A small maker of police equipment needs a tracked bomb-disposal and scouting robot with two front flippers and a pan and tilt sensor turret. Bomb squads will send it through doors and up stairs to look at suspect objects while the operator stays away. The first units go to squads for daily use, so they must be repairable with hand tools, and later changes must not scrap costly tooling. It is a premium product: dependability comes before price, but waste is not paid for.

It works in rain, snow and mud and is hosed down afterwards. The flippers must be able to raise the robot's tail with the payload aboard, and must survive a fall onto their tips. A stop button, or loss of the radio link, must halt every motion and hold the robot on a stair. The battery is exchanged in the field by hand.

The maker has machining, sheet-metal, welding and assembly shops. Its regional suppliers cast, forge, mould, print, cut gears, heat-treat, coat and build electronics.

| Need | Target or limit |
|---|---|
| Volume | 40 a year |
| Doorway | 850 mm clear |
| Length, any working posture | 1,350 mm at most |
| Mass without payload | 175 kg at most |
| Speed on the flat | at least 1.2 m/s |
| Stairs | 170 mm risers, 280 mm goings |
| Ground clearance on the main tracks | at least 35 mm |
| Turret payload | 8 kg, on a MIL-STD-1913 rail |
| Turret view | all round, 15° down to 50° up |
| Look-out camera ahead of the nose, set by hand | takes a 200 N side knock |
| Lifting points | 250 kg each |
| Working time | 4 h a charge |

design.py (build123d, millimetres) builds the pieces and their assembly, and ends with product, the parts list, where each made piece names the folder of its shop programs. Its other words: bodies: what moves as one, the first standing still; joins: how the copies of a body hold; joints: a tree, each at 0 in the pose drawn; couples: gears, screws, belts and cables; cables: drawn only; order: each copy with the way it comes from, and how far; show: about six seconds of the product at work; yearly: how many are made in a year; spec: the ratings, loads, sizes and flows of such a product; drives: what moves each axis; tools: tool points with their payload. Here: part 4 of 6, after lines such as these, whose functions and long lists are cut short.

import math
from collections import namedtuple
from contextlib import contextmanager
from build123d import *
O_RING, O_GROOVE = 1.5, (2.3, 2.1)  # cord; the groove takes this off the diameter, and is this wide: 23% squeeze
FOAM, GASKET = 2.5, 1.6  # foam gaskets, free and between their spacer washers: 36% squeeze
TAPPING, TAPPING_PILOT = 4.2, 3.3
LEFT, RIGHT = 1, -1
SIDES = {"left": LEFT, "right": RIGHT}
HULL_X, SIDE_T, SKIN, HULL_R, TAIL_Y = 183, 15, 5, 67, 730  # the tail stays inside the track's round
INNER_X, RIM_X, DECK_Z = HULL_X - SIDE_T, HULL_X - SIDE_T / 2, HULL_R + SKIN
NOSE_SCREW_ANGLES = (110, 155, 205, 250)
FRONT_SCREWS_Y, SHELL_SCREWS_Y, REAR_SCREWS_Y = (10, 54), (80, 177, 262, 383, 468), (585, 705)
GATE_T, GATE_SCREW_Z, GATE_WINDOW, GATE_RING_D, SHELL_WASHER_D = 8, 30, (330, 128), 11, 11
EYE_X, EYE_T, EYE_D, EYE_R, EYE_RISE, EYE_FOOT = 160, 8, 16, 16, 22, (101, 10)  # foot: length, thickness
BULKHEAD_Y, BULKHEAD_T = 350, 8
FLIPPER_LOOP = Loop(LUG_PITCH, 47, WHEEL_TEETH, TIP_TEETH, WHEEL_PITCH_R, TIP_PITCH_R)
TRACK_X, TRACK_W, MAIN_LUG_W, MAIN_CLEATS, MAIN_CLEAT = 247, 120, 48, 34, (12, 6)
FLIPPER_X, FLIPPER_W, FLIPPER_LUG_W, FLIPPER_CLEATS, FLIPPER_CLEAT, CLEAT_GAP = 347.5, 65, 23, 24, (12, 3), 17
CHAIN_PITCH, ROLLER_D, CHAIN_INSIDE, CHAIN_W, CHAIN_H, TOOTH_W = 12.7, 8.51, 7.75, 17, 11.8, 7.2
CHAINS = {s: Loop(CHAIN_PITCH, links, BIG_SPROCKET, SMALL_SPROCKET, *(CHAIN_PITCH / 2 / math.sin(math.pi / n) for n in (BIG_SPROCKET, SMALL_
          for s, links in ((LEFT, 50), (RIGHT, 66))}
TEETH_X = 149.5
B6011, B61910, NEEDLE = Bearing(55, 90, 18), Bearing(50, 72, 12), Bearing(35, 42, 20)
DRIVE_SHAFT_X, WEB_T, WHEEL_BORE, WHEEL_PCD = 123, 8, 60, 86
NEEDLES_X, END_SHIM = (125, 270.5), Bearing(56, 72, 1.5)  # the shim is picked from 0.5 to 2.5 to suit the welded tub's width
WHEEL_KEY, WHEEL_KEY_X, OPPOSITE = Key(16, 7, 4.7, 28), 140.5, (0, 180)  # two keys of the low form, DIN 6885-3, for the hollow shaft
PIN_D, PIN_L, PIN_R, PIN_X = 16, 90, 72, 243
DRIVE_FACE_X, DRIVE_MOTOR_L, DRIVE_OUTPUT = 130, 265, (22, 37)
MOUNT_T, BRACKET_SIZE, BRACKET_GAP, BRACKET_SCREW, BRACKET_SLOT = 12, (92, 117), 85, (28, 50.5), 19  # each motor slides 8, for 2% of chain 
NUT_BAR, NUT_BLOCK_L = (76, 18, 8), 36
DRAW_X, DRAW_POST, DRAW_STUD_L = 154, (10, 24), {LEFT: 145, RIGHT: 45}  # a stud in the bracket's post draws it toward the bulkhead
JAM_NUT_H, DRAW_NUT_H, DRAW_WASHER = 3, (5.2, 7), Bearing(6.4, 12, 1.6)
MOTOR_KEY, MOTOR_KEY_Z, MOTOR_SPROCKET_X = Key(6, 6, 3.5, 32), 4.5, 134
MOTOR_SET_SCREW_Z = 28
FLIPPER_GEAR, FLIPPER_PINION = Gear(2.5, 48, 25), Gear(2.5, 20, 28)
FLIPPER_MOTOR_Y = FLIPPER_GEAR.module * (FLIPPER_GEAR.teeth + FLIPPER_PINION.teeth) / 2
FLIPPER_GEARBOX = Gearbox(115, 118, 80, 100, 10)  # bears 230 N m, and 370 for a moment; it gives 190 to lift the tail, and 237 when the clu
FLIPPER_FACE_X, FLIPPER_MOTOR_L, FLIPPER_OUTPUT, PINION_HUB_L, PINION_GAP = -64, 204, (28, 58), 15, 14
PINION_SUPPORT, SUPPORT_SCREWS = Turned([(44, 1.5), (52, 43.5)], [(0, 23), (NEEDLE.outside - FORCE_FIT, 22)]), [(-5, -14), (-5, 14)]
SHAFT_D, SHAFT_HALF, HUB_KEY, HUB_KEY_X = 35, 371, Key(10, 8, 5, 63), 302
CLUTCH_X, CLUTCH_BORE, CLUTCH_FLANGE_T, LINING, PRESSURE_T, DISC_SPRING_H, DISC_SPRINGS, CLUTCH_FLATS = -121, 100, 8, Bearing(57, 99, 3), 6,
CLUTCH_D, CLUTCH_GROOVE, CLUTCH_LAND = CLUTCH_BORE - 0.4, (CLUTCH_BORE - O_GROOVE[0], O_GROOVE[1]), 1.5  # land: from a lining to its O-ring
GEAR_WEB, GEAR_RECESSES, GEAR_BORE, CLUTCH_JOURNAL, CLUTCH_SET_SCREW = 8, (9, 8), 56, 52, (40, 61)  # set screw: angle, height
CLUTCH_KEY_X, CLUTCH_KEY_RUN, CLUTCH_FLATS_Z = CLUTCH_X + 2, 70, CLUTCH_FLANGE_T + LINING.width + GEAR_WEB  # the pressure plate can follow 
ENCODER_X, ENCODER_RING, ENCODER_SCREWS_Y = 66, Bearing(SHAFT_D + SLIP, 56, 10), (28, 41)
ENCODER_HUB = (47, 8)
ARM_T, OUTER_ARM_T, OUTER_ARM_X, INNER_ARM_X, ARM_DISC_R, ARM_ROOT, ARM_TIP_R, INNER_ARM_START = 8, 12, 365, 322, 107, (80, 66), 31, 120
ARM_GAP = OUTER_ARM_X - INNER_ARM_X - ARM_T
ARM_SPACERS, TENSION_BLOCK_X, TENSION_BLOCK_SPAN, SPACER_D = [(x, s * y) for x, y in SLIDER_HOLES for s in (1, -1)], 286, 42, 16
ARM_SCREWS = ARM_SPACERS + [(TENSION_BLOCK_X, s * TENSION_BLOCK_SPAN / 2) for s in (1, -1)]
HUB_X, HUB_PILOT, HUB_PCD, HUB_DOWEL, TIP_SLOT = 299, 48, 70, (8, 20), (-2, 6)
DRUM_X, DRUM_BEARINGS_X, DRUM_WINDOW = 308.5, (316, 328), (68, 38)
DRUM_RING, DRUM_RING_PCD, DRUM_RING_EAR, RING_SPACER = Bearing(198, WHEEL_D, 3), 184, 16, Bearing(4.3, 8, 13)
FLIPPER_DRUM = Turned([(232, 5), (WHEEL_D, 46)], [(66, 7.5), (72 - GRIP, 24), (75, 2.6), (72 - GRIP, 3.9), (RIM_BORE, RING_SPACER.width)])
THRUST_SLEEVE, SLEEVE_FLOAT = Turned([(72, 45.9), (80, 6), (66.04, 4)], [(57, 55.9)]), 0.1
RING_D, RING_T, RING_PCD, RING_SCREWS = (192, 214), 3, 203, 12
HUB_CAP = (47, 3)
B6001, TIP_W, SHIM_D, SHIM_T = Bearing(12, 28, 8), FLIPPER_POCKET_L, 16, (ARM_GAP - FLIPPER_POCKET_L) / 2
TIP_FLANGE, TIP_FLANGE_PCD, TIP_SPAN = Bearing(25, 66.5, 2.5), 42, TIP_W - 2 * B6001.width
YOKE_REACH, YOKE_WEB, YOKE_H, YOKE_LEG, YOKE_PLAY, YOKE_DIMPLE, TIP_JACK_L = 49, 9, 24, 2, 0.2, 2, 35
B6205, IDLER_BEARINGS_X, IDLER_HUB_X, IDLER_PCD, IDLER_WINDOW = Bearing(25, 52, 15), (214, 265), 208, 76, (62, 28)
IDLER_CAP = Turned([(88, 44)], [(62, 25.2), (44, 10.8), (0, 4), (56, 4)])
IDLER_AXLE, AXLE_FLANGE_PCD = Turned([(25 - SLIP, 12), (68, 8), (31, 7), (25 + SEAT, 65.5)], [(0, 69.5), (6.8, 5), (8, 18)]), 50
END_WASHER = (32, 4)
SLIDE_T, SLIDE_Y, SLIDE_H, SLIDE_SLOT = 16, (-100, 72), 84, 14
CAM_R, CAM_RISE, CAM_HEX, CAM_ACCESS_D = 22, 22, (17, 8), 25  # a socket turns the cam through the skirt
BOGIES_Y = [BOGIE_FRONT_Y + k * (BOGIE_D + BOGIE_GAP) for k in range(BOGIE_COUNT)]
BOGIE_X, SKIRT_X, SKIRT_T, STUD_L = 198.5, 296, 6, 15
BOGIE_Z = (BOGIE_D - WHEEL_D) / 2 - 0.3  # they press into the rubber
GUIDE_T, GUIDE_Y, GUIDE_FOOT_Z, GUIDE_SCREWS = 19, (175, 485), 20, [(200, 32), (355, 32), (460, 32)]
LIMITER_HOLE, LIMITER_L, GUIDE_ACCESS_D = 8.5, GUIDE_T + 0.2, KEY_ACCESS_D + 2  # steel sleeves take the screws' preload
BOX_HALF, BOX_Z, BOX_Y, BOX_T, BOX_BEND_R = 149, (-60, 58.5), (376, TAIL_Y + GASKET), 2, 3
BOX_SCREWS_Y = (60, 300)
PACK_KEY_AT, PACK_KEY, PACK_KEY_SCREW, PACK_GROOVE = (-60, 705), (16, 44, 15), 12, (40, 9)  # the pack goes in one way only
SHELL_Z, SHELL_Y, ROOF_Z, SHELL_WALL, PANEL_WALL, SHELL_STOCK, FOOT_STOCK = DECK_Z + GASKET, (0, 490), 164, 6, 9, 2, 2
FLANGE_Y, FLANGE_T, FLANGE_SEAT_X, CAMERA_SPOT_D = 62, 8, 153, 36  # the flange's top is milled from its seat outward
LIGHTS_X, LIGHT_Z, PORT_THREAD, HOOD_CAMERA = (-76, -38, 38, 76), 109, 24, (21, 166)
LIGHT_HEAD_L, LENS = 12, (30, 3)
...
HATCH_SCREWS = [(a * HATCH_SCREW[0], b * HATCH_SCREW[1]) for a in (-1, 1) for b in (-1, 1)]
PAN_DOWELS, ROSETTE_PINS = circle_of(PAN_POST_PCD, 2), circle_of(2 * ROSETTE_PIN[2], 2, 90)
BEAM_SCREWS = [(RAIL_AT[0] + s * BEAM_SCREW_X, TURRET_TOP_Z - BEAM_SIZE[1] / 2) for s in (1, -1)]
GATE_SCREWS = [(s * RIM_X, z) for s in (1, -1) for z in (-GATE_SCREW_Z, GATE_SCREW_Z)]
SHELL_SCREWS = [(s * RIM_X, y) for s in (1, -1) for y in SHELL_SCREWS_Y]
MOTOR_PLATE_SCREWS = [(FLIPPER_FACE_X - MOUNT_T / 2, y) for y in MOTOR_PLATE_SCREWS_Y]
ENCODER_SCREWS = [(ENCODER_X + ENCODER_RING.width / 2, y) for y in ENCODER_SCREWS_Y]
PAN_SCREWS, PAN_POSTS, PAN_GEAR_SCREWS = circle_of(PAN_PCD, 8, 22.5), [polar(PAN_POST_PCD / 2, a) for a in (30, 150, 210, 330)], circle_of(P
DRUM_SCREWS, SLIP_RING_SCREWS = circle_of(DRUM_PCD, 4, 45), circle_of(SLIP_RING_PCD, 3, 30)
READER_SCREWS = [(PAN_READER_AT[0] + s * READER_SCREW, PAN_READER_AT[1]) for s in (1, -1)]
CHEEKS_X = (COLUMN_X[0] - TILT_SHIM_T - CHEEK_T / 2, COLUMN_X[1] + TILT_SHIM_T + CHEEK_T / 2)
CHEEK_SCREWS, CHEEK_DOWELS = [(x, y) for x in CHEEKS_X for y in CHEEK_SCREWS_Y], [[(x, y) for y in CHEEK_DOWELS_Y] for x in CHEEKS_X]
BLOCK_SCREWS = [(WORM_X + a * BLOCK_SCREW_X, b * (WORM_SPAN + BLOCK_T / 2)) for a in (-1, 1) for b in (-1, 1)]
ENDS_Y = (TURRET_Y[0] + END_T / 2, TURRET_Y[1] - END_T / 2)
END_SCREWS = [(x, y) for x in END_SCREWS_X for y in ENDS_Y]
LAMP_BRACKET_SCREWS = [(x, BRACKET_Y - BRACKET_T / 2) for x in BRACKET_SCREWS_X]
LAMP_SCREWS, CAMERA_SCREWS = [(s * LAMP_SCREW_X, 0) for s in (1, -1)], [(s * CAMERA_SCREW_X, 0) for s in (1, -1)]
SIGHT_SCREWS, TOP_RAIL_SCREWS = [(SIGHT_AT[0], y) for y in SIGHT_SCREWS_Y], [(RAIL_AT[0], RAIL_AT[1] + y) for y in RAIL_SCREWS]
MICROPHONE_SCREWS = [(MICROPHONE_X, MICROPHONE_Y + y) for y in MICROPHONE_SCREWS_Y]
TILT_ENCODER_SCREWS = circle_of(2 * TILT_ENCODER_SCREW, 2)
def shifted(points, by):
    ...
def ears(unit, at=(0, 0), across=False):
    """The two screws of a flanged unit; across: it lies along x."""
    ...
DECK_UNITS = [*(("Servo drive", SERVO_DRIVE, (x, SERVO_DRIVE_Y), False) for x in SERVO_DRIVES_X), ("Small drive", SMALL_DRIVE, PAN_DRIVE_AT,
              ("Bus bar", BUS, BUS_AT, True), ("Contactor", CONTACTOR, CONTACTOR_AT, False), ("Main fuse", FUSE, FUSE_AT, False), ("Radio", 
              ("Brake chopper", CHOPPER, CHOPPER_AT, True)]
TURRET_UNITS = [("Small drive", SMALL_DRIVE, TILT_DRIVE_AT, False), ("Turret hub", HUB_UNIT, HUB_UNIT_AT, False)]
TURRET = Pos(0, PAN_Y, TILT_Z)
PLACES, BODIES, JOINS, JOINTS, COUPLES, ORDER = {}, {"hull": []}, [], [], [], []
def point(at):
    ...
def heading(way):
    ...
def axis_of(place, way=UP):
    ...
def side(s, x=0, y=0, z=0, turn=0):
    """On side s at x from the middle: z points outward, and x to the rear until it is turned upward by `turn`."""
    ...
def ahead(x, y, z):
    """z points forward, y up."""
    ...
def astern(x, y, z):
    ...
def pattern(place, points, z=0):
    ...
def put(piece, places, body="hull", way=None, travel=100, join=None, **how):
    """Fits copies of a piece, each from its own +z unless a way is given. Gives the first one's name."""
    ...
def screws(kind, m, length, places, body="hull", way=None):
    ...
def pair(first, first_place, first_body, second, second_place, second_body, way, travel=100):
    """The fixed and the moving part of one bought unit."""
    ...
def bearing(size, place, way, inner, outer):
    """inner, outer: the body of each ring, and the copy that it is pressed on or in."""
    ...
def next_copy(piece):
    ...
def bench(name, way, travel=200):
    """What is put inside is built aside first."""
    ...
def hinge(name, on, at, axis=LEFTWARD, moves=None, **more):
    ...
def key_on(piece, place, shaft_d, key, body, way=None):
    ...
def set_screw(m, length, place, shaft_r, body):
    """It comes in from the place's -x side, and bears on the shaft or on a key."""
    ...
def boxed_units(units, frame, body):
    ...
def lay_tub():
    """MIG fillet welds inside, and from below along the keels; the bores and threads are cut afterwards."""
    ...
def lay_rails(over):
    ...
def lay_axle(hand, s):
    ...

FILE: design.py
def lay_flipper_drive():
    body, at = "flippers", lambda x: side(LEFT, x, turn=FLIPPER_TURN)
    hinge(body, "hull", (0, 0, 0), RIGHTWARD, range=[-FLIPPER_TURN + 180, 540 - FLIPPER_TURN])  # one whole turn; it has no stop
    web_x = CLUTCH_X + CLUTCH_FLANGE_T + LINING.width
    plate_x, groove = web_x + GEAR_WEB + LINING.width, CLUTCH_LAND + O_GROOVE[1] / 2
    with bench("clutch", UP):
        put("Clutch hub", at(CLUTCH_X), body)
        put("Clutch O ring", at(CLUTCH_X + CLUTCH_FLANGE_T - groove), body, in_place="opened")
        with bench("lined gear", LEFTWARD):
            gear = put("Flipper gear", side(LEFT, web_x - GEAR_RECESSES[0]), body)
            put("Gear bush", at(web_x), body, join=(gear, "press"))
            put("Clutch lining", [at(web_x) * FLIP, at(plate_x - LINING.width)], body, join=(gear, "glue"))
        with bench("sealed plate", LEFTWARD):
            put("Pressure plate", at(plate_x), body)
            put("Clutch O ring", at(plate_x + groove), body, in_place="opened")
        for k in range(DISC_SPRINGS):  # in series: 0.3 of wear takes 6% off their force
            spring_x = plate_x + PRESSURE_T + k * DISC_SPRING_H
            put("Disc spring", at(spring_x + DISC_SPRING_H) * FLIP if k % 2 else at(spring_x), body, LEFTWARD)
        put("Locknut KM10", at(spring_x + DISC_SPRING_H), body)  # a hook spanner reaches it with the nose cover off
    put("Flipper reader", Pos(ENCODER_SCREWS[0][0], 0, 0), way=UP, travel=150)
    screws("Button", 4, 12, facing(DOWN, [(x, y, -DECK_Z) for x, y in ENCODER_SCREWS]))
    put("Flipper encoder ring", at(ENCODER_X), body, UP, 150)
    put("Flipper shaft", at(0), body, travel=3 * SHAFT_HALF)
    set_screw(4, 6, at(ENCODER_X + ENCODER_RING.width + ENCODER_HUB[1] / 2), SHAFT_D / 2, body)
    for a, away in zip(OPPOSITE, ((0, -100, 0), (0, 0, 150))):
        key_on("Key 10x8x63", at(CLUTCH_KEY_X) * Rot(0, 0, a), SHAFT_D, HUB_KEY, body, [(CLUTCH_KEY_RUN, 0, 0), (0, *polar(20, FLIPPER_TURN + a)), away])
        set_screw(3, 4, at(CLUTCH_X + CLUTCH_SET_SCREW[1]) * Rot(0, 0, a + 180), SHAFT_D / 2 + HUB_KEY.height - HUB_KEY.seat, body)
    set_screw(5, 6, at(CLUTCH_X + CLUTCH_SET_SCREW[1]) * Rot(0, 0, CLUTCH_SET_SCREW[0] + 180), SHAFT_D / 2, body)
    for k, (hand, s) in enumerate(SIDES.items(), 1):  # the seals go on last, over a sleeve that covers the keyseat
        put("Shaft seal", side(s, NEEDLES_X[1] + NEEDLE.width + 1), f"{hand} drive", join=(f"Drive shaft-{k}", "press"))

    face, motor = side(RIGHT, -FLIPPER_FACE_X, FLIPPER_MOTOR_Y, turn=180), "flipper motor"
    output = face * Rot(0, 0, 180 / FLIPPER_PINION.teeth)
    hinge(motor, "hull", (FLIPPER_FACE_X, FLIPPER_MOTOR_Y, 0), RIGHTWARD)
    with bench("flipper gearmotor", [(0, 60, 0), (0, 0, 200)]):
        pair("Flipper gearmotor", face, "hull", "Flipper output", output, motor, UP)
        pinion = put("Flipper pinion", output * Pos(0, 0, PINION_GAP), motor)
        set_screw(4, 6, output * Pos(0, 0, PINION_GAP + PINION_HUB_L / 2), FLIPPER_OUTPUT[0] / 2, motor)
        put("Flipper motor plate", side(RIGHT, -FLIPPER_FACE_X))
        screws("Cap", FLIPPER_GEARBOX.thread, 25, pattern(face, FLIPPER_GEARBOX_SCREWS, MOUNT_T))
        wall = side(RIGHT, INNER_X, FLIPPER_MOTOR_Y)
        with bench("pinion support", RIGHTWARD, 40):
            support = put("Pinion support", wall * FLIP)
            put("Sealed needle bearing", wall * FLIP * Pos(0, 0, length_of(PINION_SUPPORT) - NEEDLE.width), join=(support, "press"))
    screws("Cap", 10, 25, pattern(wall, SUPPORT_SCREWS, SIDE_T))
    screws("Button", 6, 16, facing(DOWN, [(x, y, -DECK_Z) for x, y in MOTOR_PLATE_SCREWS]))
    COUPLES.append({"follows": motor, "drive": body, "ratio": -FLIPPER_GEAR.teeth / FLIPPER_PINION.teeth, "between": [pinion, gear]})


def lay_drive_motor(hand, s):
    """To tension a chain, its three screws are eased through the skirt, and its draw nut is turned through the gate with the pack out."""
    motor, y, (screw_y, screw_z) = f"{hand} motor", MOTOR_Y[s], MOTOR_SCREWS[s][1]
    face, output = side(s, DRIVE_FACE_X, y, turn=90 - 90 * s), side(s, DRIVE_FACE_X, y, turn=phases(CHAINS[s], 0)[1])
    hub = output * Pos(0, 0, MOTOR_SPROCKET_X - DRIVE_FACE_X)
    hinge(motor, "hull", (s * DRIVE_FACE_X, y, 0))
    with bench(f"{hand} gearmotor", UP):
        pair("Drive gearmotor", face, "hull", "Drive output", output, motor, UP)
        key_on("Key 6x6x32", output * Pos(0, 0, MOTOR_KEY_Z), DRIVE_OUTPUT[0], MOTOR_KEY, motor)
        put("Motor bracket", side(s, DRIVE_FACE_X, y))
        screws("Flat", 6, 20, pattern(face, GEARBOX_SCREWS, MOUNT_T))
        sprocket = put("Motor sprocket", hub, motor)
        set_screw(5, 8, hub * Pos(0, 0, MOTOR_SET_SCREW_Z), DRIVE_OUTPUT[0] / 2, motor)
        put("Nut bar", side(s, DRIVE_FACE_X - NUT_BAR[2], screw_y - BRACKET_SCREW[0], screw_z), way=UP)
        put("Nut block", side(s, DRIVE_FACE_X - NUT_BAR[2], screw_y, -screw_z), way=DOWN)
    screws("Cap", 8, 60, facing((s, 0, 0), [(s * HULL_X, *at) for at in MOTOR_SCREWS[s]]))
    post_y, wall_y = y + BRACKET_SIZE[0] / 2, BULKHEAD_Y + BULKHEAD_T
    put("Jam nut", astern(s * DRAW_X, post_y, 0), way=UP)
    put(f"{hand.title()} draw stud", ahead(s * DRAW_X, post_y - DRAW_POST[0], 0), way=BACK, travel=DRAW_STUD_L[s])
    put("Draw washer", astern(s * DRAW_X, wall_y, 0), travel=20)
    put("Draw nut", astern(s * DRAW_X, wall_y + DRAW_WASHER.width, 0), travel=20)
    chain = put(f"{hand.title()} chain", side(s, TEETH_X + TOOTH_W / 2), in_place="threaded")  # closed by its connecting link
    COUPLES.append({"follows": motor, "drive": f"{hand} drive", "between": [sprocket, sprocket.replace("Motor", "Wheel")], "belt": chain})


def lay_track(kind, hand, place, body, way):
    """Endless: it slides on from outside, before the outer halves of its wheels."""
    with bench(f"{hand} {kind.lower()} track", way):
        ply = put(f"{kind} cord ply", place, body)
        return put(f"{kind} track", place, body, join=(ply, "overmould"))


def lay_running_gear(hand, s):
    wheel, idler, outward, inward = f"{hand} drive", f"{hand} idler", (s, 0, 0), (-s, 0, 0)
    rear = lambda x: side(s, x, IDLER_Y, IDLER_Z)
    flat_at = lambda x, thickness: side(LEFT, x if s == LEFT else -x - thickness)
    screw_places = lambda x, points, way: facing(way, [(s * x, y, z) for y, z in points])
    inner_half = put("Wheel half", side(s, TRACK_X) * FLIP, wheel, outward)

    (_, spigot_l), (_, flange_t) = IDLER_AXLE.outside[:2]
    with bench(f"{hand} slide", outward):
        put("Idler slide", rear(HULL_X))
        axle = put("Idler axle", rear(HULL_X + SLIDE_T - spigot_l))
        screws("Flat", 6, 20, pattern(rear(HULL_X + SLIDE_T), AXLE_SCREWS, flange_t))
    screws("Button", 8, 30, pattern(rear(HULL_X), SLIDE_SCREWS, SLIDE_T))
    put("Tension cam", side(s, HULL_X, *CAM_AT))
    screws("Cap", 8, 35, side(s, HULL_X + SLIDE_T + CAM_HEX[1], *CAM_AT))

    hinge(idler, "hull", (s * TRACK_X, IDLER_Y, IDLER_Z))
    with bench(idler, outward):
        hub = put("Idler hub", rear(IDLER_HUB_X), idler)
        bearing(6205, rear(IDLER_BEARINGS_X[0]), outward, ("hull", axle), (idler, hub))
        put("Idler spacer", rear(IDLER_BEARINGS_X[0] + B6205.width))
        bearing(6205, rear(IDLER_BEARINGS_X[1]), outward, ("hull", axle), (idler, hub))
    end_x = IDLER_BEARINGS_X[1] + B6205.width
    put("End washer", rear(end_x))
    screws("Button", 8, 20, rear(end_x + END_WASHER[1]))
    put("Idler half", rear(TRACK_X) * FLIP, idler, outward)

    guide = put("Track guide", flat_at(HULL_X, GUIDE_T), way=outward)
    put("Limiter", screw_places(HULL_X, GUIDE_SCREWS, outward), join=(guide, "press"))
    screws("Button", 6, 30, screw_places(HULL_X + LIMITER_L, GUIDE_SCREWS, outward))
    put("Bogie axle", [side(s, HULL_X - STUD_L, y, z) for y, z in FRAME_AXLES])
    bogies = {f"{hand} bogie {k}": y for k, y in enumerate(BOGIES_Y, 1)}
    for name, y in bogies.items():
        hinge(name, "hull", (s * TRACK_X, y, BOGIE_Z))
        bogie = put("Bogie", side(s, BOGIE_X, y, BOGIE_Z), name)
        COUPLES.append({"follows": name, "drive": wheel, "between": [bogie, inner_half], "belt": next_copy("Main track")})

    track = lay_track("Main", hand, side(LEFT, s * TRACK_X, turn=IDLER_SLOPE), "hull", outward)
    drive_half = put("Wheel half", side(s, TRACK_X), wheel)
    screws("Cap", 8, 25, pattern(side(s, TRACK_X), WHEEL_SCREWS, WEB_T), wheel)
    idler_half = put("Idler half", rear(TRACK_X), idler)
    put("Idler cap", rear(TRACK_X + WEB_T), idler)
    screws("Cap", 6, 75, pattern(rear(TRACK_X + WEB_T), IDLER_SCREWS, length_of(IDLER_CAP)), idler)
    for name, y in bogies.items():
        put("Bogie", side(s, 2 * TRACK_X - BOGIE_X, y, BOGIE_Z) * FLIP, name, outward)
    with bench(f"{hand} skirt", outward):
        put("Skirt", flat_at(SKIRT_X, SKIRT_T))
        guide = put("Track guide", flat_at(SKIRT_X - GUIDE_T, GUIDE_T), way=inward)
        put("Limiter", screw_places(SKIRT_X, GUIDE_SCREWS, inward), join=(guide, "press"))
        screws("Button", 6, 25, screw_places(SKIRT_X - LIMITER_L, GUIDE_SCREWS, inward))
    screws("Button", 8, 20, screw_places(SKIRT_X + SKIRT_T, FRAME_AXLES, outward))
    COUPLES.append({"follows": idler, "drive": wheel, "between": [idler_half, drive_half], "belt": track})


def lay_tip_flange(place, body):
    put("Tip flange", place, body)
    screws("Flat", 3, 12, pattern(place, TIP_FLANGE_SCREWS, TIP_FLANGE.width), body)
    put("Shim 12", place, "flippers")

def lay_flipper(hand, s):
    body, wheel, tip, outward, inward = "flippers", f"{hand} drive", f"{hand} tip", (s, 0, 0), (-s, 0, 0)
    arm, nose = (lambda x: side(s, x, turn=FLIPPER_TURN)), (lambda x, turn=0: side(s, x, TIP_Y, TIP_Z, turn))
    inside_x, outside_x, arm_screws = INNER_ARM_X + ARM_T, OUTER_ARM_X + OUTER_ARM_T, ARM_SCREWS + [(FLIPPER_L, 0)]
    hinge(tip, body, (s * FLIPPER_X, TIP_Y, TIP_Z))
    put("Shim 56", side(s, TRACK_X + WEB_T), wheel)
    key_on("Key 10x8x63", arm(HUB_KEY_X), SHAFT_D, HUB_KEY, body)
    with bench(f"{hand} flipper", outward):
        hub = put("Flipper hub", arm(HUB_X), body)
        with bench(f"{hand} drum", inward):
            drum = put("Flipper drum", side(s, DRUM_X), wheel)
            put("Drive pin", pattern(side(s, PIN_X), DRIVE_PINS), wheel, inward, join=(drum, "press"))
            for x in DRUM_BEARINGS_X:
                bearing(61910, side(s, x), outward, (body, hub), (wheel, drum))
            put("Circlip 72", side(s, DRUM_BEARINGS_X[1] + B61910.width), wheel, join=(drum, "snap"))
        put("Circlip 50", arm(DRUM_BEARINGS_X[0] - 2), body, inward, join=(hub, "snap"))
        put("Thrust sleeve", side(s, TRACK_X + WEB_T + END_SHIM.width + SLEEVE_FLOAT), wheel, inward, join=(drum, "press"))
        track = lay_track("Flipper", hand, side(LEFT, s * FLIPPER_X, turn=FLIPPER_TURN), body, outward)
        ring = side(s, DRUM_X + length_of(FLIPPER_DRUM))
        put("Ring spacer", pattern(ring, DRUM_RING_SCREWS, -RING_SPACER.width), wheel)
        put("Drum ring", ring, wheel)
        screws("Flat", 4, 25, pattern(ring, DRUM_RING_SCREWS, DRUM_RING.width), wheel)
        with bench(f"{hand} tip wheel", outward):
            tip_x, axle = inside_x + SHIM_T, next_copy("Tip axle")
            tip_place = nose(tip_x, phases(FLIPPER_LOOP, FLIPPER_TURN)[1])
            tip_wheel = put("Tip wheel", tip_place, tip)
            bearing(6001, nose(tip_x), inward, (body, axle), (tip, tip_wheel))
            put("Tip axle", nose(inside_x), body)
            bearing(6001, nose(tip_x + TIP_W - B6001.width), outward, (body, axle), (tip, tip_wheel))
            lay_tip_flange(tip_place * ON_A_TOOTH * Pos(0, 0, TIP_W), tip)
        put("Hub dowel", pattern(arm(outside_x), HUB_DOWELS, -HUB_DOWEL[1]), body, join=(hub, "press"))
        put("Outer arm", arm(OUTER_ARM_X), body)
        screws("Flat", 8, 20, pattern(arm(outside_x), HUB_SCREWS), body)
        put("Rub ring", arm(outside_x), body)
        screws("Flat", 3, 12, pattern(arm(outside_x), RING_HOLES, RING_T), body)
        lay_tip_flange(tip_place * ON_A_TOOTH * FLIP, tip)
        put("Tip yoke", arm(inside_x + YOKE_PLAY) * Pos(FLIPPER_L, 0), body, [(0, *polar(-YOKE_REACH, FLIPPER_TURN)), (-s * 100, 0, 0)])
        put("Arm spacer", pattern(arm(inside_x), ARM_SPACERS), body, inward)
        put("Flipper slider", [arm(inside_x), arm(OUTER_ARM_X) * FLIP], body, inward)
        put("Tension block", arm(inside_x) * Pos(TENSION_BLOCK_X, 0), body, inward)
        screws("Button", 6, 20, pattern(arm(outside_x), arm_screws), body)
        screws("Hex", 6, TIP_JACK_L, arm(inside_x + ARM_GAP / 2) * Pos(FLIPPER_L - YOKE_REACH + YOKE_DIMPLE - TIP_JACK_L, 0) * Rot(0, -90, 0), body)
        put("Inner arm", arm(INNER_ARM_X), body, inward)
        screws("Button", 6, 16, pattern(arm(INNER_ARM_X) * FLIP, arm_screws), body)
    put("Hub cap", arm(SHAFT_HALF), body)
    screws("Button", 10, 20, arm(SHAFT_HALF + HUB_CAP[1]), body)
    COUPLES.append({"follows": tip, "drive": wheel, "between": [tip_wheel, drum], "belt": track})


def lay_deck():
    put("Nose cover", side(LEFT), way=FORWARD)
    for a in NOSE_SCREW_ANGLES:
        screws("Button", 5, 12, facing((0, *polar(1, a)), [(s * RIM_X, *polar(DECK_Z, a)) for s in SIDES.values()]))
    top = Pos(0, 0, DECK_Z)
    with bench("deck", UP):
        put("Deck", Pos(0, 0, HULL_R))
        for edging, (at, _) in zip(EDGINGS, DECK_OPENINGS):
            put(edging, Pos(*at, HULL_R))
        lay_rails(1)
        key = Pos(*PACK_KEY_AT, HULL_R) * FLIP
        put("Pack key", key)
        screws("Flat", 4, 20, pattern(key, PACK_KEY_SCREWS, PACK_KEY[2]))
    screws("Button", 6, 14, top * Pos(RIM_X, FRONT_SCREWS_Y[0]))
    screws("Button", 6, 16, pattern(top, [(RIM_X, FRONT_SCREWS_Y[1])] + [(s * RIM_X, y) for s in SIDES.values() for y in REAR_SCREWS_Y] + MOTOR_PLATE_SCREWS))
    boxed_units(DECK_UNITS, top, "hull")
    put("Rubber mount", pattern(top, TRAY_MOUNTS))
    tray_top, board_holes = Pos(0, 0, TRAY_Z + TRAY_T), shifted(BOARD_HOLES, BOARD_AT)
    with bench("tray", UP):
        tray = put("Tray", Pos(0, 0, TRAY_Z))
        put("Standoff", level(board_holes, TRAY_Z), way=DOWN, join=(tray, "press"))
        put("Clinch nut", [place * FLIP for place in level(ears(COMPUTER, COMPUTER_AT), TRAY_Z)], join=(tray, "press"))
        put("Power board", tray_top * Pos(*BOARD_AT, BOARD_RISE))
        screws("Cap", 3, 8, pattern(tray_top, board_holes, BOARD_RISE + BOARD_T))
        boxed_units([("Computer", COMPUTER, COMPUTER_AT, False)], tray_top, "hull")
    screws("Cap", 4, 8, pattern(tray_top, TRAY_MOUNTS))


COAX_PORTS = [astern(s * COAX_X, SHELL_Y[1], PANEL_Z) for s in SIDES.values()]
SIDE_SOCKETS = [side(RIGHT, -SIDE_PORT_X, *at) for at in SIDE_PORTS]


def lay_shell():
    body, motor, pan = "pan", "pan motor", lambda z: Pos(0, PAN_Y, z)
    hinge(body, "hull", (0, PAN_Y, PAN_BEARING_Z), UP, range=[-180, 180])
    hinge(motor, "hull", (0, PAN_Y + PAN_CENTRES, PAN_PLATE_Z), UP)
    ring_z, plate_top = PAN_BEARING_Z + CROSSED_ROLLER.width, PAN_PLATE_Z + PAN_PLATE_T
    put("Shell gasket", Pos(0, 0, DECK_Z), join=("Deck-1", "glue"))  # self-adhesive
    put("Shell washer", level(SHELL_SCREWS, DECK_Z))
    with bench("shell", UP):
        put("Shell", Pos())
        for k, x in enumerate(LIGHTS_X, 1):
            light = ahead(x, SHELL_Y[0] + length_of(LIGHT_HOUSING) - LIGHT_HEAD_L, LIGHT_Z)
            with bench(f"light {k}", FORWARD, 60):
                housing = put("Light housing", light)
                put("Light bush", light * FLIP, join=(housing, "press"))
                put("Light board", light * Pos(0, 0, LIGHT_HOUSING.inside[0][1]), join=(housing, "glue"))
                put("Lens", light * Pos(0, 0, length_of(LIGHT_HOUSING) - LENS[1]), join=(housing, "glue"))
        put("Driving camera", [ahead(0, *HOOD_CAMERA), astern(REAR_CAMERA_X, SHELL_Y[1], PANEL_Z)])
        put("Stop button", astern(STOP_X, SHELL_Y[1], PANEL_Z))
        put("Key switch", astern(KEY_SWITCH_X, SHELL_Y[1], PANEL_Z))
        put("Charge socket", astern(CHARGE_X, SHELL_Y[1], PANEL_Z))
        put("Coax bulkhead", COAX_PORTS)
        put("Coax plug", [port * FLIP * Pos(0, 0, SMA_BULKHEAD[0] - SMA_PLUG[2]) for port in COAX_PORTS], travel=20)
        put("Side socket", SIDE_SOCKETS)
        hatch = astern(HATCH_AT[0], SHELL_Y[1], HATCH_AT[1])
        with bench("vented hatch", BACK, 60):
            put("Fuse hatch", hatch)
            put("Vent", hatch * Pos(0, 0, HATCH_T), travel=20)
            put("Vent nut", hatch * FLIP, travel=20)
        screws("Button", 4, 12, pattern(hatch, HATCH_SCREWS, HATCH_T))
        guard = astern(0, SHELL_Y[1], GUARD_Z)
        put("Switch guard", guard)
        screws("Button", 5, 30, pattern(guard, [(x, 0) for x in GUARD_SCREWS_X], GUARD_SIZE[2]))
        with bench("pan bearing", UP):
            housing = put("Pan housing", pan(PAN_HOUSING_Z))
            put("Pan O ring", pan(PAN_HOUSING_Z + PAN_HOUSING.outside[0][1] + O_GROOVE[1] / 2), in_place="opened")
            put("Pan dowel", pattern(pan(PAN_PLATE_Z + 0.5), PAN_DOWELS), way=DOWN, join=(housing, "press"))
            bearing("RB8016", pan(PAN_BEARING_Z), UP, (body, "Pan spindle-1"), ("hull", housing))
            put("Pan ring", pan(ring_z))
            with bench("spindle", UP):
                spindle = put("Pan spindle", pan(SPINDLE_Z), body)
                put("V ring", pan(ring_z + PAN_RING[1]), body, DOWN, join=(spindle, "press"))
            gear = put("Pan gear", pan(PAN_GEAR_Z), body, DOWN)
            screws("Cap", 5, 35, pattern(pan(PAN_GEAR_Z) * FLIP, PAN_GEAR_SCREWS), body)
            put("Pan encoder ring", pan(PAN_GEAR_Z + ENCODER_SPIGOT_L - PAN_ENCODER.width), body, DOWN, join=(gear, "glue"))
        screws("Button", 8, 20, pattern(pan(ring_z), PAN_SCREWS, PAN_RING[1]))
        put("Pan post", pattern(pan(plate_top), PAN_POSTS), way=DOWN)
        with bench("pan drive", DOWN):
            face = pan(PAN_PLATE_Z) * Pos(0, PAN_CENTRES)
            output = face * Rot(0, 0, 180 / PAN_PINION.teeth)
            put("Pan plate", pan(PAN_PLATE_Z))
            pair("Pan gearmotor", face, "hull", "Pan output", output, motor, DOWN)
            screws("Cap", 3, 12, pattern(face, ANGLE_SCREWS, PAN_PLATE_T))
            key_on("Key 5x5x20", output * Pos(0, 0, PAN_OUTPUT[1] - PAN_KEY.length - 1), PAN_OUTPUT[0], PAN_KEY, motor)
            hub = output * Pos(0, 0, PAN_PINION_Z - PAN_PLATE_Z)
            pinion = put("Pan pinion", hub, motor)
            set_screw(4, 6, hub * Pos(0, 0, PAN_PINION_BLANK.outside[0][1] / 2), PAN_OUTPUT[0] / 2, motor)
            put("Pan reader", pan(plate_top) * Pos(*PAN_READER_AT))
            screws("Cap", 3, 8, [place * FLIP for place in pattern(pan(PAN_PLATE_Z), READER_SCREWS)])
            rotor = pair("Slip ring", pan(PAN_PLATE_Z), "hull", "Slip ring rotor", pan(PAN_PLATE_Z - 19), body, DOWN)[1]
            JOINS.append([rotor, gear, "glue"])  # silicone, which gives with the run-out
            screws("Cap", 3, 8, [place * FLIP for place in pattern(pan(PAN_PLATE_Z), SLIP_RING_SCREWS, -2.5)])
        screws("Cap", 4, 35, [place * FLIP for place in pattern(pan(PAN_PLATE_Z), PAN_POSTS)])
    screws("Button", 6, 25, level([at for at in SHELL_SCREWS if at[1] == SHELL_SCREWS_Y[0]], SHELL_Z + FLANGE_T))
    put("Lifting eye", [side(s, EYE_X, middle(ends), SHELL_Z + FLANGE_T, 90 - 90 * s) for s in SIDES.values() for ends in EYES_Y], way=UP)
    screws("Cap", 6, 35, level([at for at in SHELL_SCREWS if at[1] != SHELL_SCREWS_Y[0]], SHELL_Z + FLANGE_T + EYE_FOOT[1]))
    COUPLES.append({"follows": motor, "drive": body, "ratio": -PAN_GEAR.teeth / PAN_PINION.teeth, "between": [pinion, gear]})


def lay_pedestal():
    body, at = "pan", lambda x, turn=90: TURRET * side(LEFT, x, turn=turn)
    hinge("tilt", body, (middle(COLUMN_X), PAN_Y, TILT_Z), RIGHTWARD, range=[-20, 60])
    with bench("pedestal", UP):
        drum = put("Pedestal drum", Pos(0, PAN_Y, PEDESTAL_Z), body)
        put("Small dowel", level(shifted(COLUMN_DOWELS, (0, PAN_Y)), PEDESTAL_TOP_Z - SMALL_DOWEL[1] / 2), body, join=(drum, "press"))
        column = put("Column", at(COLUMN_X[0], 0), body, UP)
        screws("Cap", 6, 20, [place * FLIP for place in level(shifted(COLUMN_SCREWS, (0, PAN_Y)), PEDESTAL_TOP_Z - PEDESTAL_DRUM.inside[-1][1])], body)
    screws("Cap", 6, 35, level(shifted(DRUM_SCREWS, (0, PAN_Y)), PEDESTAL_TOP_Z - 7), body)
    put("Gland", astern(COLUMN_WAY[0], PAN_Y + COLUMN_R, GLAND_Z), body)
    with bench("tilt axle", LEFTWARD):
        axle = put("Tilt axle", at(TILT_AXLE_X, 0), body, join=(column, "press"))
        key_on("Key 6x6x36", at(TILT_AXLE_X + COLUMN_KEY_Z, 0), COLUMN_BORE, COLUMN_KEY, body)
    far, near = at(CHEEKS_X[0] - CHEEK_T / 2, 0), at(CHEEKS_X[1] + CHEEK_T / 2, 0) * Rot(0, 180, 0)
    put("Shim 20", far * Pos(0, 0, CHEEK_T), body, RIGHTWARD)
    for name, place, x in (("right cheek", far, CHEEKS_X[0]), ("left cheek", near, CHEEKS_X[1])):
        with bench(name, axis_of(place, DOWN)):
            cheek = put("Cheek", place, "tilt")
            put("Small dowel", pattern(TURRET, [(x, y) for y in CHEEK_DOWELS_Y], FLOOR_Z + CHEEK_SINK - SMALL_DOWEL[1] / 2), "tilt", join=(cheek, "press"))
            bearing(6004, place * Pos(0, 0, CHEEK_T - B6004.width), axis_of(place), (body, axle), ("tilt", cheek))
    rotor = pair("Tilt encoder", far * FLIP, "tilt", "Tilt encoder rotor", far * FLIP * Pos(0, 0, 0.5), body, RIGHTWARD)[1]
    JOINS.append([rotor, axle, "glue"])
    screws("Cap", 3, 12, pattern(far * FLIP, TILT_ENCODER_SCREWS, 3), "tilt")
    wheel_x = WORM_X - WORM_WHEEL.width / 2
    put("Shim 18", at(wheel_x - WHEEL_SHIM.width), body)
    key_on("Key 6x6x25", at(TILT_AXLE_X + TILT_KEY_Z, 0), WORM_WHEEL_BLANK.inside[0][0], TILT_KEY, body)
    put("Worm wheel", at(wheel_x), body)
    put("Wheel washer", at(wheel_x + length_of(WORM_WHEEL_BLANK)), body)
    screws("Button", 6, 12, at(wheel_x + length_of(WORM_WHEEL_BLANK) + 2), body)


SIGHT_PLUG_AT = (SIGHT_GROMMET_AT[0], SIGHT_AT[1] + SIGHT_SIZE[1] / 2 + SIGHT_SOCKET[1] - SIGHT_PLUG.inside[0][1], TURRET_TOP_Z + HOOD_T + SIGHT_MOUNT[2])


def lay_turret():
    body, worm_body = "tilt", "tilt motor"
    floor, under, roof = TURRET * Pos(0, 0, FLOOR_TOP_Z), TURRET * Pos(0, 0, FLOOR_Z), TURRET * Pos(0, 0, TURRET_TOP_Z)
    front = TURRET * ahead(0, TURRET_Y[0], 0)
    from_below = lambda frame, points: [place * FLIP for place in pattern(frame, points)]
    hinge(worm_body, body, (WORM_X, PAN_Y, TILT_Z + WORM_Z), BACK)
    with bench("turret", UP):
        put("Turret floor", under, body)
        with bench("worm drive", UP):
            face, nose_end = TURRET * ahead(WORM_X, WORM_SPAN + BLOCK_T, WORM_Z), TURRET * astern(WORM_X, -WORM_SPAN - BLOCK_T, WORM_Z)
            worm_place = TURRET * Plane((WORM_X, -WORM_SPAN - B7000.width, WORM_Z), x_dir=DOWN, z_dir=BACK).location
            block = put("Motor block", face, body)
            bearing(7902, face * Pos(0, 0, BLOCK_T - B7902.width), FORWARD, (worm_body, "Worm-1"), (body, block))
            with bench("worm shaft", FORWARD):  # pressed in before the motor is on: an anvil backs the inner ring through the block's opening
                worm = put("Worm", worm_place, worm_body, FORWARD)
                bearing(7000, nose_end * Pos(0, 0, BLOCK_T - B7000.width), FORWARD, (worm_body, worm), (body, "Front block-1"))
            pair("Tilt gearmotor", face, body, "Tilt output", face * Rot(0, 0, -90), worm_body, BACK)
            screws("Cap", 3, 16, pattern(face, ANGLE_SCREWS, BLOCK_T), body)
            set_screw(4, 6, worm_place * Pos(0, 0, B7000.width + WORM_SPAN + WORM_SET_SCREW_Y), 3.5, worm_body)
            put("Front block", nose_end, body, FORWARD)  # warmed to 100 C, it slides over the outer ring
        put("Worm bridge", floor * Pos(0, 0, BLOCK_H), body)
        screws("Cap", 5, 55, pattern(floor, BLOCK_SCREWS, BLOCK_H + BRIDGE_T), body)
        put("Floor grommet", pattern(under, FLOOR_GROMMETS, -1.5), body)
        with bench("optics", UP):
            put("Turret front", front * Pos(0, 0, -END_T), body)
            put("Zoom camera", front * Pos(OPTICS_X, CAMERA_Z), body)
            screws("Cap", 4, 14, from_below(front * Pos(OPTICS_X, CAMERA_Z, -END_T), CAMERA_SCREWS), body)
            with bench("nose", FORWARD):
                nose, tip = put("Turret nose", front, body), front * Pos(OPTICS_X, 0, TURRET_Y[0] - NOSE_FRONT_Y)
                put("Pointer bush", TURRET * Pos(*POINTER_WAY, NOSE_Z + NOSE_SIZE[1] / 2), body, join=(nose, "press"))
                put("Window", tip * Pos(0, CAMERA_Z, 6), body, join=(nose, "glue"))
                tube = put("Finder tube", tip * Pos(0, FINDER_Z, -FINDER_SOCKET_L), body, join=(nose, "glue"))
                put("Rangefinder", tip * Pos(0, FINDER_Z, FINDER_L - FINDER_SOCKET_L - RANGEFINDER.outside[0][1]), body, join=(tube, "glue"))
                put("Pointer", tip * Pos(0, POINTER_Z, 12 - POINTER_SIZE[1]), body, join=(nose, "glue"))
            screws("Tapping", TAPPING, 19, from_below(front * Pos(0, 0, -END_T), NOSE_SCREWS), body)
        put("Turret rear", TURRET * ahead(0, TURRET_Y[1], 0), body, UP)
        screws("Button", 4, 16, from_below(under, END_SCREWS), body)
        put("Gland", TURRET * astern(TURRET_GLAND[0], TURRET_Y[1], TURRET_GLAND[1]), body)
        bracket = TURRET * ahead(0, BRACKET_Y, 0)
        with bench("lamp", DOWN):
            holder = put("Lamp bracket", bracket, body)
            put("Lamp bush", bracket * Pos(*LAMP_AT) * FLIP, body, join=(holder, "press"))
            lamp = bracket * Pos(*LAMP_AT, BRACKET_T)
            lamp_body = put("Lamp body", lamp, body)
            screws("Cap", 4, 20, from_below(bracket * Pos(*LAMP_AT), LAMP_SCREWS), body)
            put("Lamp module", lamp * Pos(0, 0, LAMP_BODY.inside[0][1]), body, join=(lamp_body, "glue"))
            put("Lamp glass", lamp * Pos(0, 0, length_of(LAMP_BODY) - LAMP_GLASS[1]), body, join=(lamp_body, "glue"))
            put("Illuminator", bracket * Pos(*ILLUMINATOR_AT, BRACKET_T), body)
            put("Strut", bracket * Pos(OPTICS_X, STRUT_Z, BRACKET_T), body)
            screws("Cap", 5, 25, bracket * Pos(OPTICS_X, STRUT_Z) * FLIP, body)
        screws("Cap", 5, 20, pattern(floor, LAMP_BRACKET_SCREWS), body)
        screws("Button", 5, 40, tip * Pos(0, STRUT_Z), body)
        boxed_units(TURRET_UNITS, floor, body)
    screws("Cap", 6, 20, pattern(floor, CHEEK_SCREWS), body)
    put("Gear cover", TURRET, body, [(0, 0, -76.5), (100, 0, 0)])
    screws("Tapping", TAPPING, 19, pattern(floor, COVER_SCREWS), body)
    with bench("hood", UP):
        put("Hood", TURRET, body)
        put("Sight mount", roof * Pos(SIGHT_AT[0], SIGHT_MOUNT_Y, HOOD_T), body)
        put("Sight", roof * Pos(*SIGHT_AT, HOOD_T + SIGHT_MOUNT[2]), body)
        screws("Cap", 5, 30, from_below(roof, SIGHT_SCREWS), body)
        put("Top rail", roof * Pos(*RAIL_AT, HOOD_T), body)
        put("Roof beam", roof * Pos(0, 0, -BEAM_SIZE[1]), body, DOWN)
        screws("Button", 5, 16, from_below(roof * Pos(0, 0, -BEAM_SIZE[1]), TOP_RAIL_SCREWS), body)
        put("Hood grommet", roof * Pos(*SIGHT_GROMMET_AT, -1.5), body)
        put("Sight plug", TURRET * astern(*SIGHT_PLUG_AT), body, travel=20)
    for y, way in zip(TURRET_Y, (FORWARD, BACK)):
        screws("Button", 4, 16, [TURRET * place for place in facing(way, [(x, y, z) for x, z in BEAM_SCREWS])], body)
    for x, s in zip(TURRET_X, (RIGHT, LEFT)):
        screws("Button", 4, 8, [TURRET * place for place in facing((s, 0, 0), [(x + s * HOOD_T, y, z) for y in ENDS_Y for z in HOOD_SCREWS_Z])], body)
    COUPLES.append({"follows": worm_body, "drive": body, "ratio": WORM_WHEEL.teeth, "between": [worm, "Worm wheel-1"]})


SLEEVE = Pos(STALK_X, STALK_Y, STALK_Z) * Plane((0, 0, 0), x_dir=(0, *polar(1, 90 - STALK_ANGLE)), z_dir=(0, *polar(1, 180 - STALK_ANGLE))).location * Pos(0, 0, -STALK_TAIL)
TUBE = SLEEVE * Pos(0, 0, length_of(STALK_SLEEVE) - STALK_SOCKET_L)
HEAD = TUBE * Pos(-TUBE_BEND_R, 0, TUBE_LEGS[0]) * Rot(0, -TUBE_BEND, 0) * Pos(TUBE_BEND_R, 0, TUBE_LEGS[1])

def lay_fittings():
    body = "stalk"
    hinge(body, "hull", (STALK_X, STALK_Y, STALK_Z), RIGHTWARD, range=[-45, 6], holds_by=["Stalk rosette-1", "Foot rosette-1"])
    teeth = lambda turn: side(LEFT, EAR_T + ROSETTE.width - HULL_X, STALK_Y, STALK_Z, turn)
    with bench("stalk", UP, 50):
        sleeve = put("Stalk sleeve", SLEEVE, body)
        put("Stalk bush", SLEEVE * Pos(STALK_SLEEVE.outside[0][0] / 2, 0, SLEEVE_EXIT_Z) * Rot(0, 90, 0), body, join=(sleeve, "press"))
        put("Stalk tube", TUBE, body, join=(sleeve, "glue"))
        with bench("camera head", axis_of(HEAD)):
            head = put("Camera head", HEAD, body)
            put("Stalk camera", HEAD * Pos(HEAD_RISE, 0, 34), body, join=(head, "glue"))
            put("Head window", HEAD * Pos(HEAD_RISE, 0, HEAD_L - 8), body, join=(head, "glue"))
            boss = lambda r: HEAD * Pos(0, -r, 8 - HEAD_SOCKET[1]) * Rot(90, 0, 0)
            put("Insert M4", boss(HEAD_SOCKET[0] / 2 + 3), body, join=(head, "press"))  # set in hot
        put("Thumb screw", boss(TUBE_D / 2 + THUMB_SCREW[1]), body, travel=20)
        pair("Foot rosette", teeth(0) * FLIP, "hull", "Stalk rosette", teeth(90 - STALK_ANGLE), body, RIGHTWARD)
        put("Stalk foot", side(LEFT, -HULL_X, STALK_Y, STALK_Z), way=RIGHTWARD)
        put("Star knob", side(LEFT, STALK_X + SLEEVE_FLAT / 2, STALK_Y, STALK_Z))
    screws("Cap", 6, 20, level([(-RIM_X, y) for y in FRONT_SCREWS_Y], DECK_Z + FOOT_T))
    with bench("microphone", UP):
        housing = put("Microphone housing", Pos(MICROPHONE_X, MICROPHONE_Y, SHELL_Z + FLANGE_T))
        put("Microphone", ahead(MICROPHONE_X, MICROPHONE_BACK_Y, MICROPHONE_AT[1]), join=(housing, "glue"))
        put("Microphone bush", astern(MICROPHONE_X, MICROPHONE_Y + NECK_D / 2, SIDE_PORTS[1][1]), join=(housing, "press"))
    screws("Cap", 4, 20, level(MICROPHONE_SCREWS, SHELL_Z + FLANGE_T + MICROPHONE_FOOT[2]))
    put("Side plug", [socket * Pos(0, 0, SIDE_SOCKET[0][1]) for socket in SIDE_SOCKETS], way=[(-10, 0, 0), (0, 0, 30), (-100, 0, 0)])
    for hand, s in SIDES.items():
        foot = Pos(s * ANTENNA_X, ANTENNA_Y, DECK_Z)
        put(f"{hand.title()} antenna", foot)
        screws("Cap", 4, 8, pattern(foot, ANTENNA_SCREWS, ANTENNA_FOOT[1]))
    put("Coax plug", [port * Pos(0, 0, sum(SMA_BULKHEAD[1:]) - SMA_PLUG[2]) for port in COAX_PORTS], travel=20)
    put("Cable clip", level(CLIPS, DECK_Z))
    screws("Button", 4, 12, level(CLIPS, DECK_Z + CLIP_SIZE[2]))
    with bench("battery", BACK, 450):
        box = Pos(0, BOX_Y[0], BOX_Z[0])
        put("Battery box", box)
        put("Battery", box * Pos(0, 0, BOX_T), travel=150)
        for s in SIDES.values():
            screws("Button", 6, 12, [box * place for place in facing((s, 0, 0), [(s * BOX_HALF, y, span(BOX_Z) / 2) for y in BOX_SCREWS_Y])])
    inside = astern(0, TAIL_Y + GASKET, 0)
    with bench("gate", BACK):
        gate = put("Gate", inside)
        put("Gate gasket", inside * FLIP, join=(gate, "glue"))  # self-adhesive
        put("Gate ring", pattern(inside * FLIP, GATE_SCREWS), join=(gate, "glue"))
        put("Gate screw", pattern(inside, GATE_SCREWS, GATE_T), join=(gate, "press"))


def each_side(lay):
    for hand, s in SIDES.items():
        lay(hand, s)


lay_tub()
each_side(lay_axle)
lay_flipper_drive()
each_side(lay_drive_motor)
each_side(lay_running_gear)
each_side(lay_flipper)
lay_deck()
lay_shell()
lay_pedestal()
lay_turret()
lay_fittings()


# ---------------------------------------------------------------- cables
# Rails
#   48 V drives, 100 A: battery > blind-mate socket > 100 A fuse > contactor > bus bar; 16 mm2. The minus goes straight to the bus bar.
#   48 V auxiliary, 10 A: 10 A fuse > key switch > power board, and from there through the slip ring to the turret hub; 1.5 mm2.
#   12 V A, 3 A: power board > computer, which feeds the three driving cameras and the microphone through their cables, and returns 12 V to switch lights and contactor.
#   12 V B, 3 A: power board > radio, the four lights, and the stop button's two contacts.
#   Stop: one contact feeds the contactor's coil and STO A of all five drives, the other STO B and the computer's stop input. Either STO input takes the
#     torque off and cuts the brake's supply, so the brakes close even while the motors feed the bus bar downhill. The link's watchdog opens their common return.
#   12 V turret, 3 A: turret hub > zoom camera, sight, rangefinder, pointer, lamp and illuminator.
#   5 V, 0.2 A: each servo drive > its encoders.
#   Charging, 54.6 V 10 A: socket in the shell's rear wall > 15 A fuse > pack; 2.5 mm2. The pack is drawn out only to be exchanged.
#   Braking: the chopper on the bus bar burns what the pack refuses from 57 V on, up to 1.2 kW, into the deck; 4 mm2.
#     The power board cuts its rails off only at 61 V (60 to 62, cold or hot), above the chopper and under its regulators' 63 V.
#   The leads of antennas, stalk and microphone are unplugged outside the shell. Every lead inside it ends in a keyed plug and has a loop, so that the shell lifts 120 for a hand.
# Drives, all on one CAN bus from the computer and one STO line from the power board
#   left track, right track, flippers: a 60 A servo drive each, fed by 6 mm2; 3 x 4 mm2 to the motor, and a second cable to its brake and encoder.
#   flipper angle: read head behind the clutch > the flippers' drive.
#   pan: 10 A drive on the deck > motor, brake and encoder in one cable; read head under the pan gear > that drive.
#   tilt: 10 A drive in the turret, fed from the bus bar and the STO line through the slip ring, so that the stop cuts it too > motor and encoder in one cable; axle encoder > that drive.

def bends(body, d, corners):
    """Points along straights that are joined by bends of 3.1 diameters' radius."""
    corners = [Vector(corner) for corner in corners]
    ways = [(b - a).normalized() for a, b in zip(corners, corners[1:])]
    stations = [(corners[0], ways[0])]
    for corner, before, after in zip(corners[1:], ways, ways[1:]):
        reach = 3.1 * d * math.tan(math.radians(before.get_angle(after)) / 2)
        stations += [(corner - before * reach, before), (corner + after * reach, after)]
    return [[body, point(at), heading(way)] for at, way in stations + [(corners[-1], ways[-1])]]


def cable(d, *corners, finish="black rubber", **runs):
    """In the hull, or with a run in each body that it passes; it hangs free between them."""
    return {"d": d, "finish": finish, "through": [station for body, run in (runs or {"hull": corners}).items() for station in bends(body, d, run)]}


def within(frame, *points):
    return [(frame * Pos(*at)).position for at in points]


def in_turret(d, *corners):
    return cable(d, tilt=within(TURRET, *corners))


def plug(name, top, beside=0):
    """Out of a plug on the power board, up to a height."""
    x, y = BOARD_AT[0] + PLUGS[name][0] + beside, BOARD_AT[1] + PLUGS[name][1]
    return (x, y, TRAY_Z + TRAY_T + BOARD_RISE + BOARD_T), (x, y, top)


def faces_of(unit, centre):
    """Where a unit's case begins and ends along its length."""
    return centre - unit.length / 2 + UNIT_EAR, centre + unit.length / 2 - UNIT_EAR
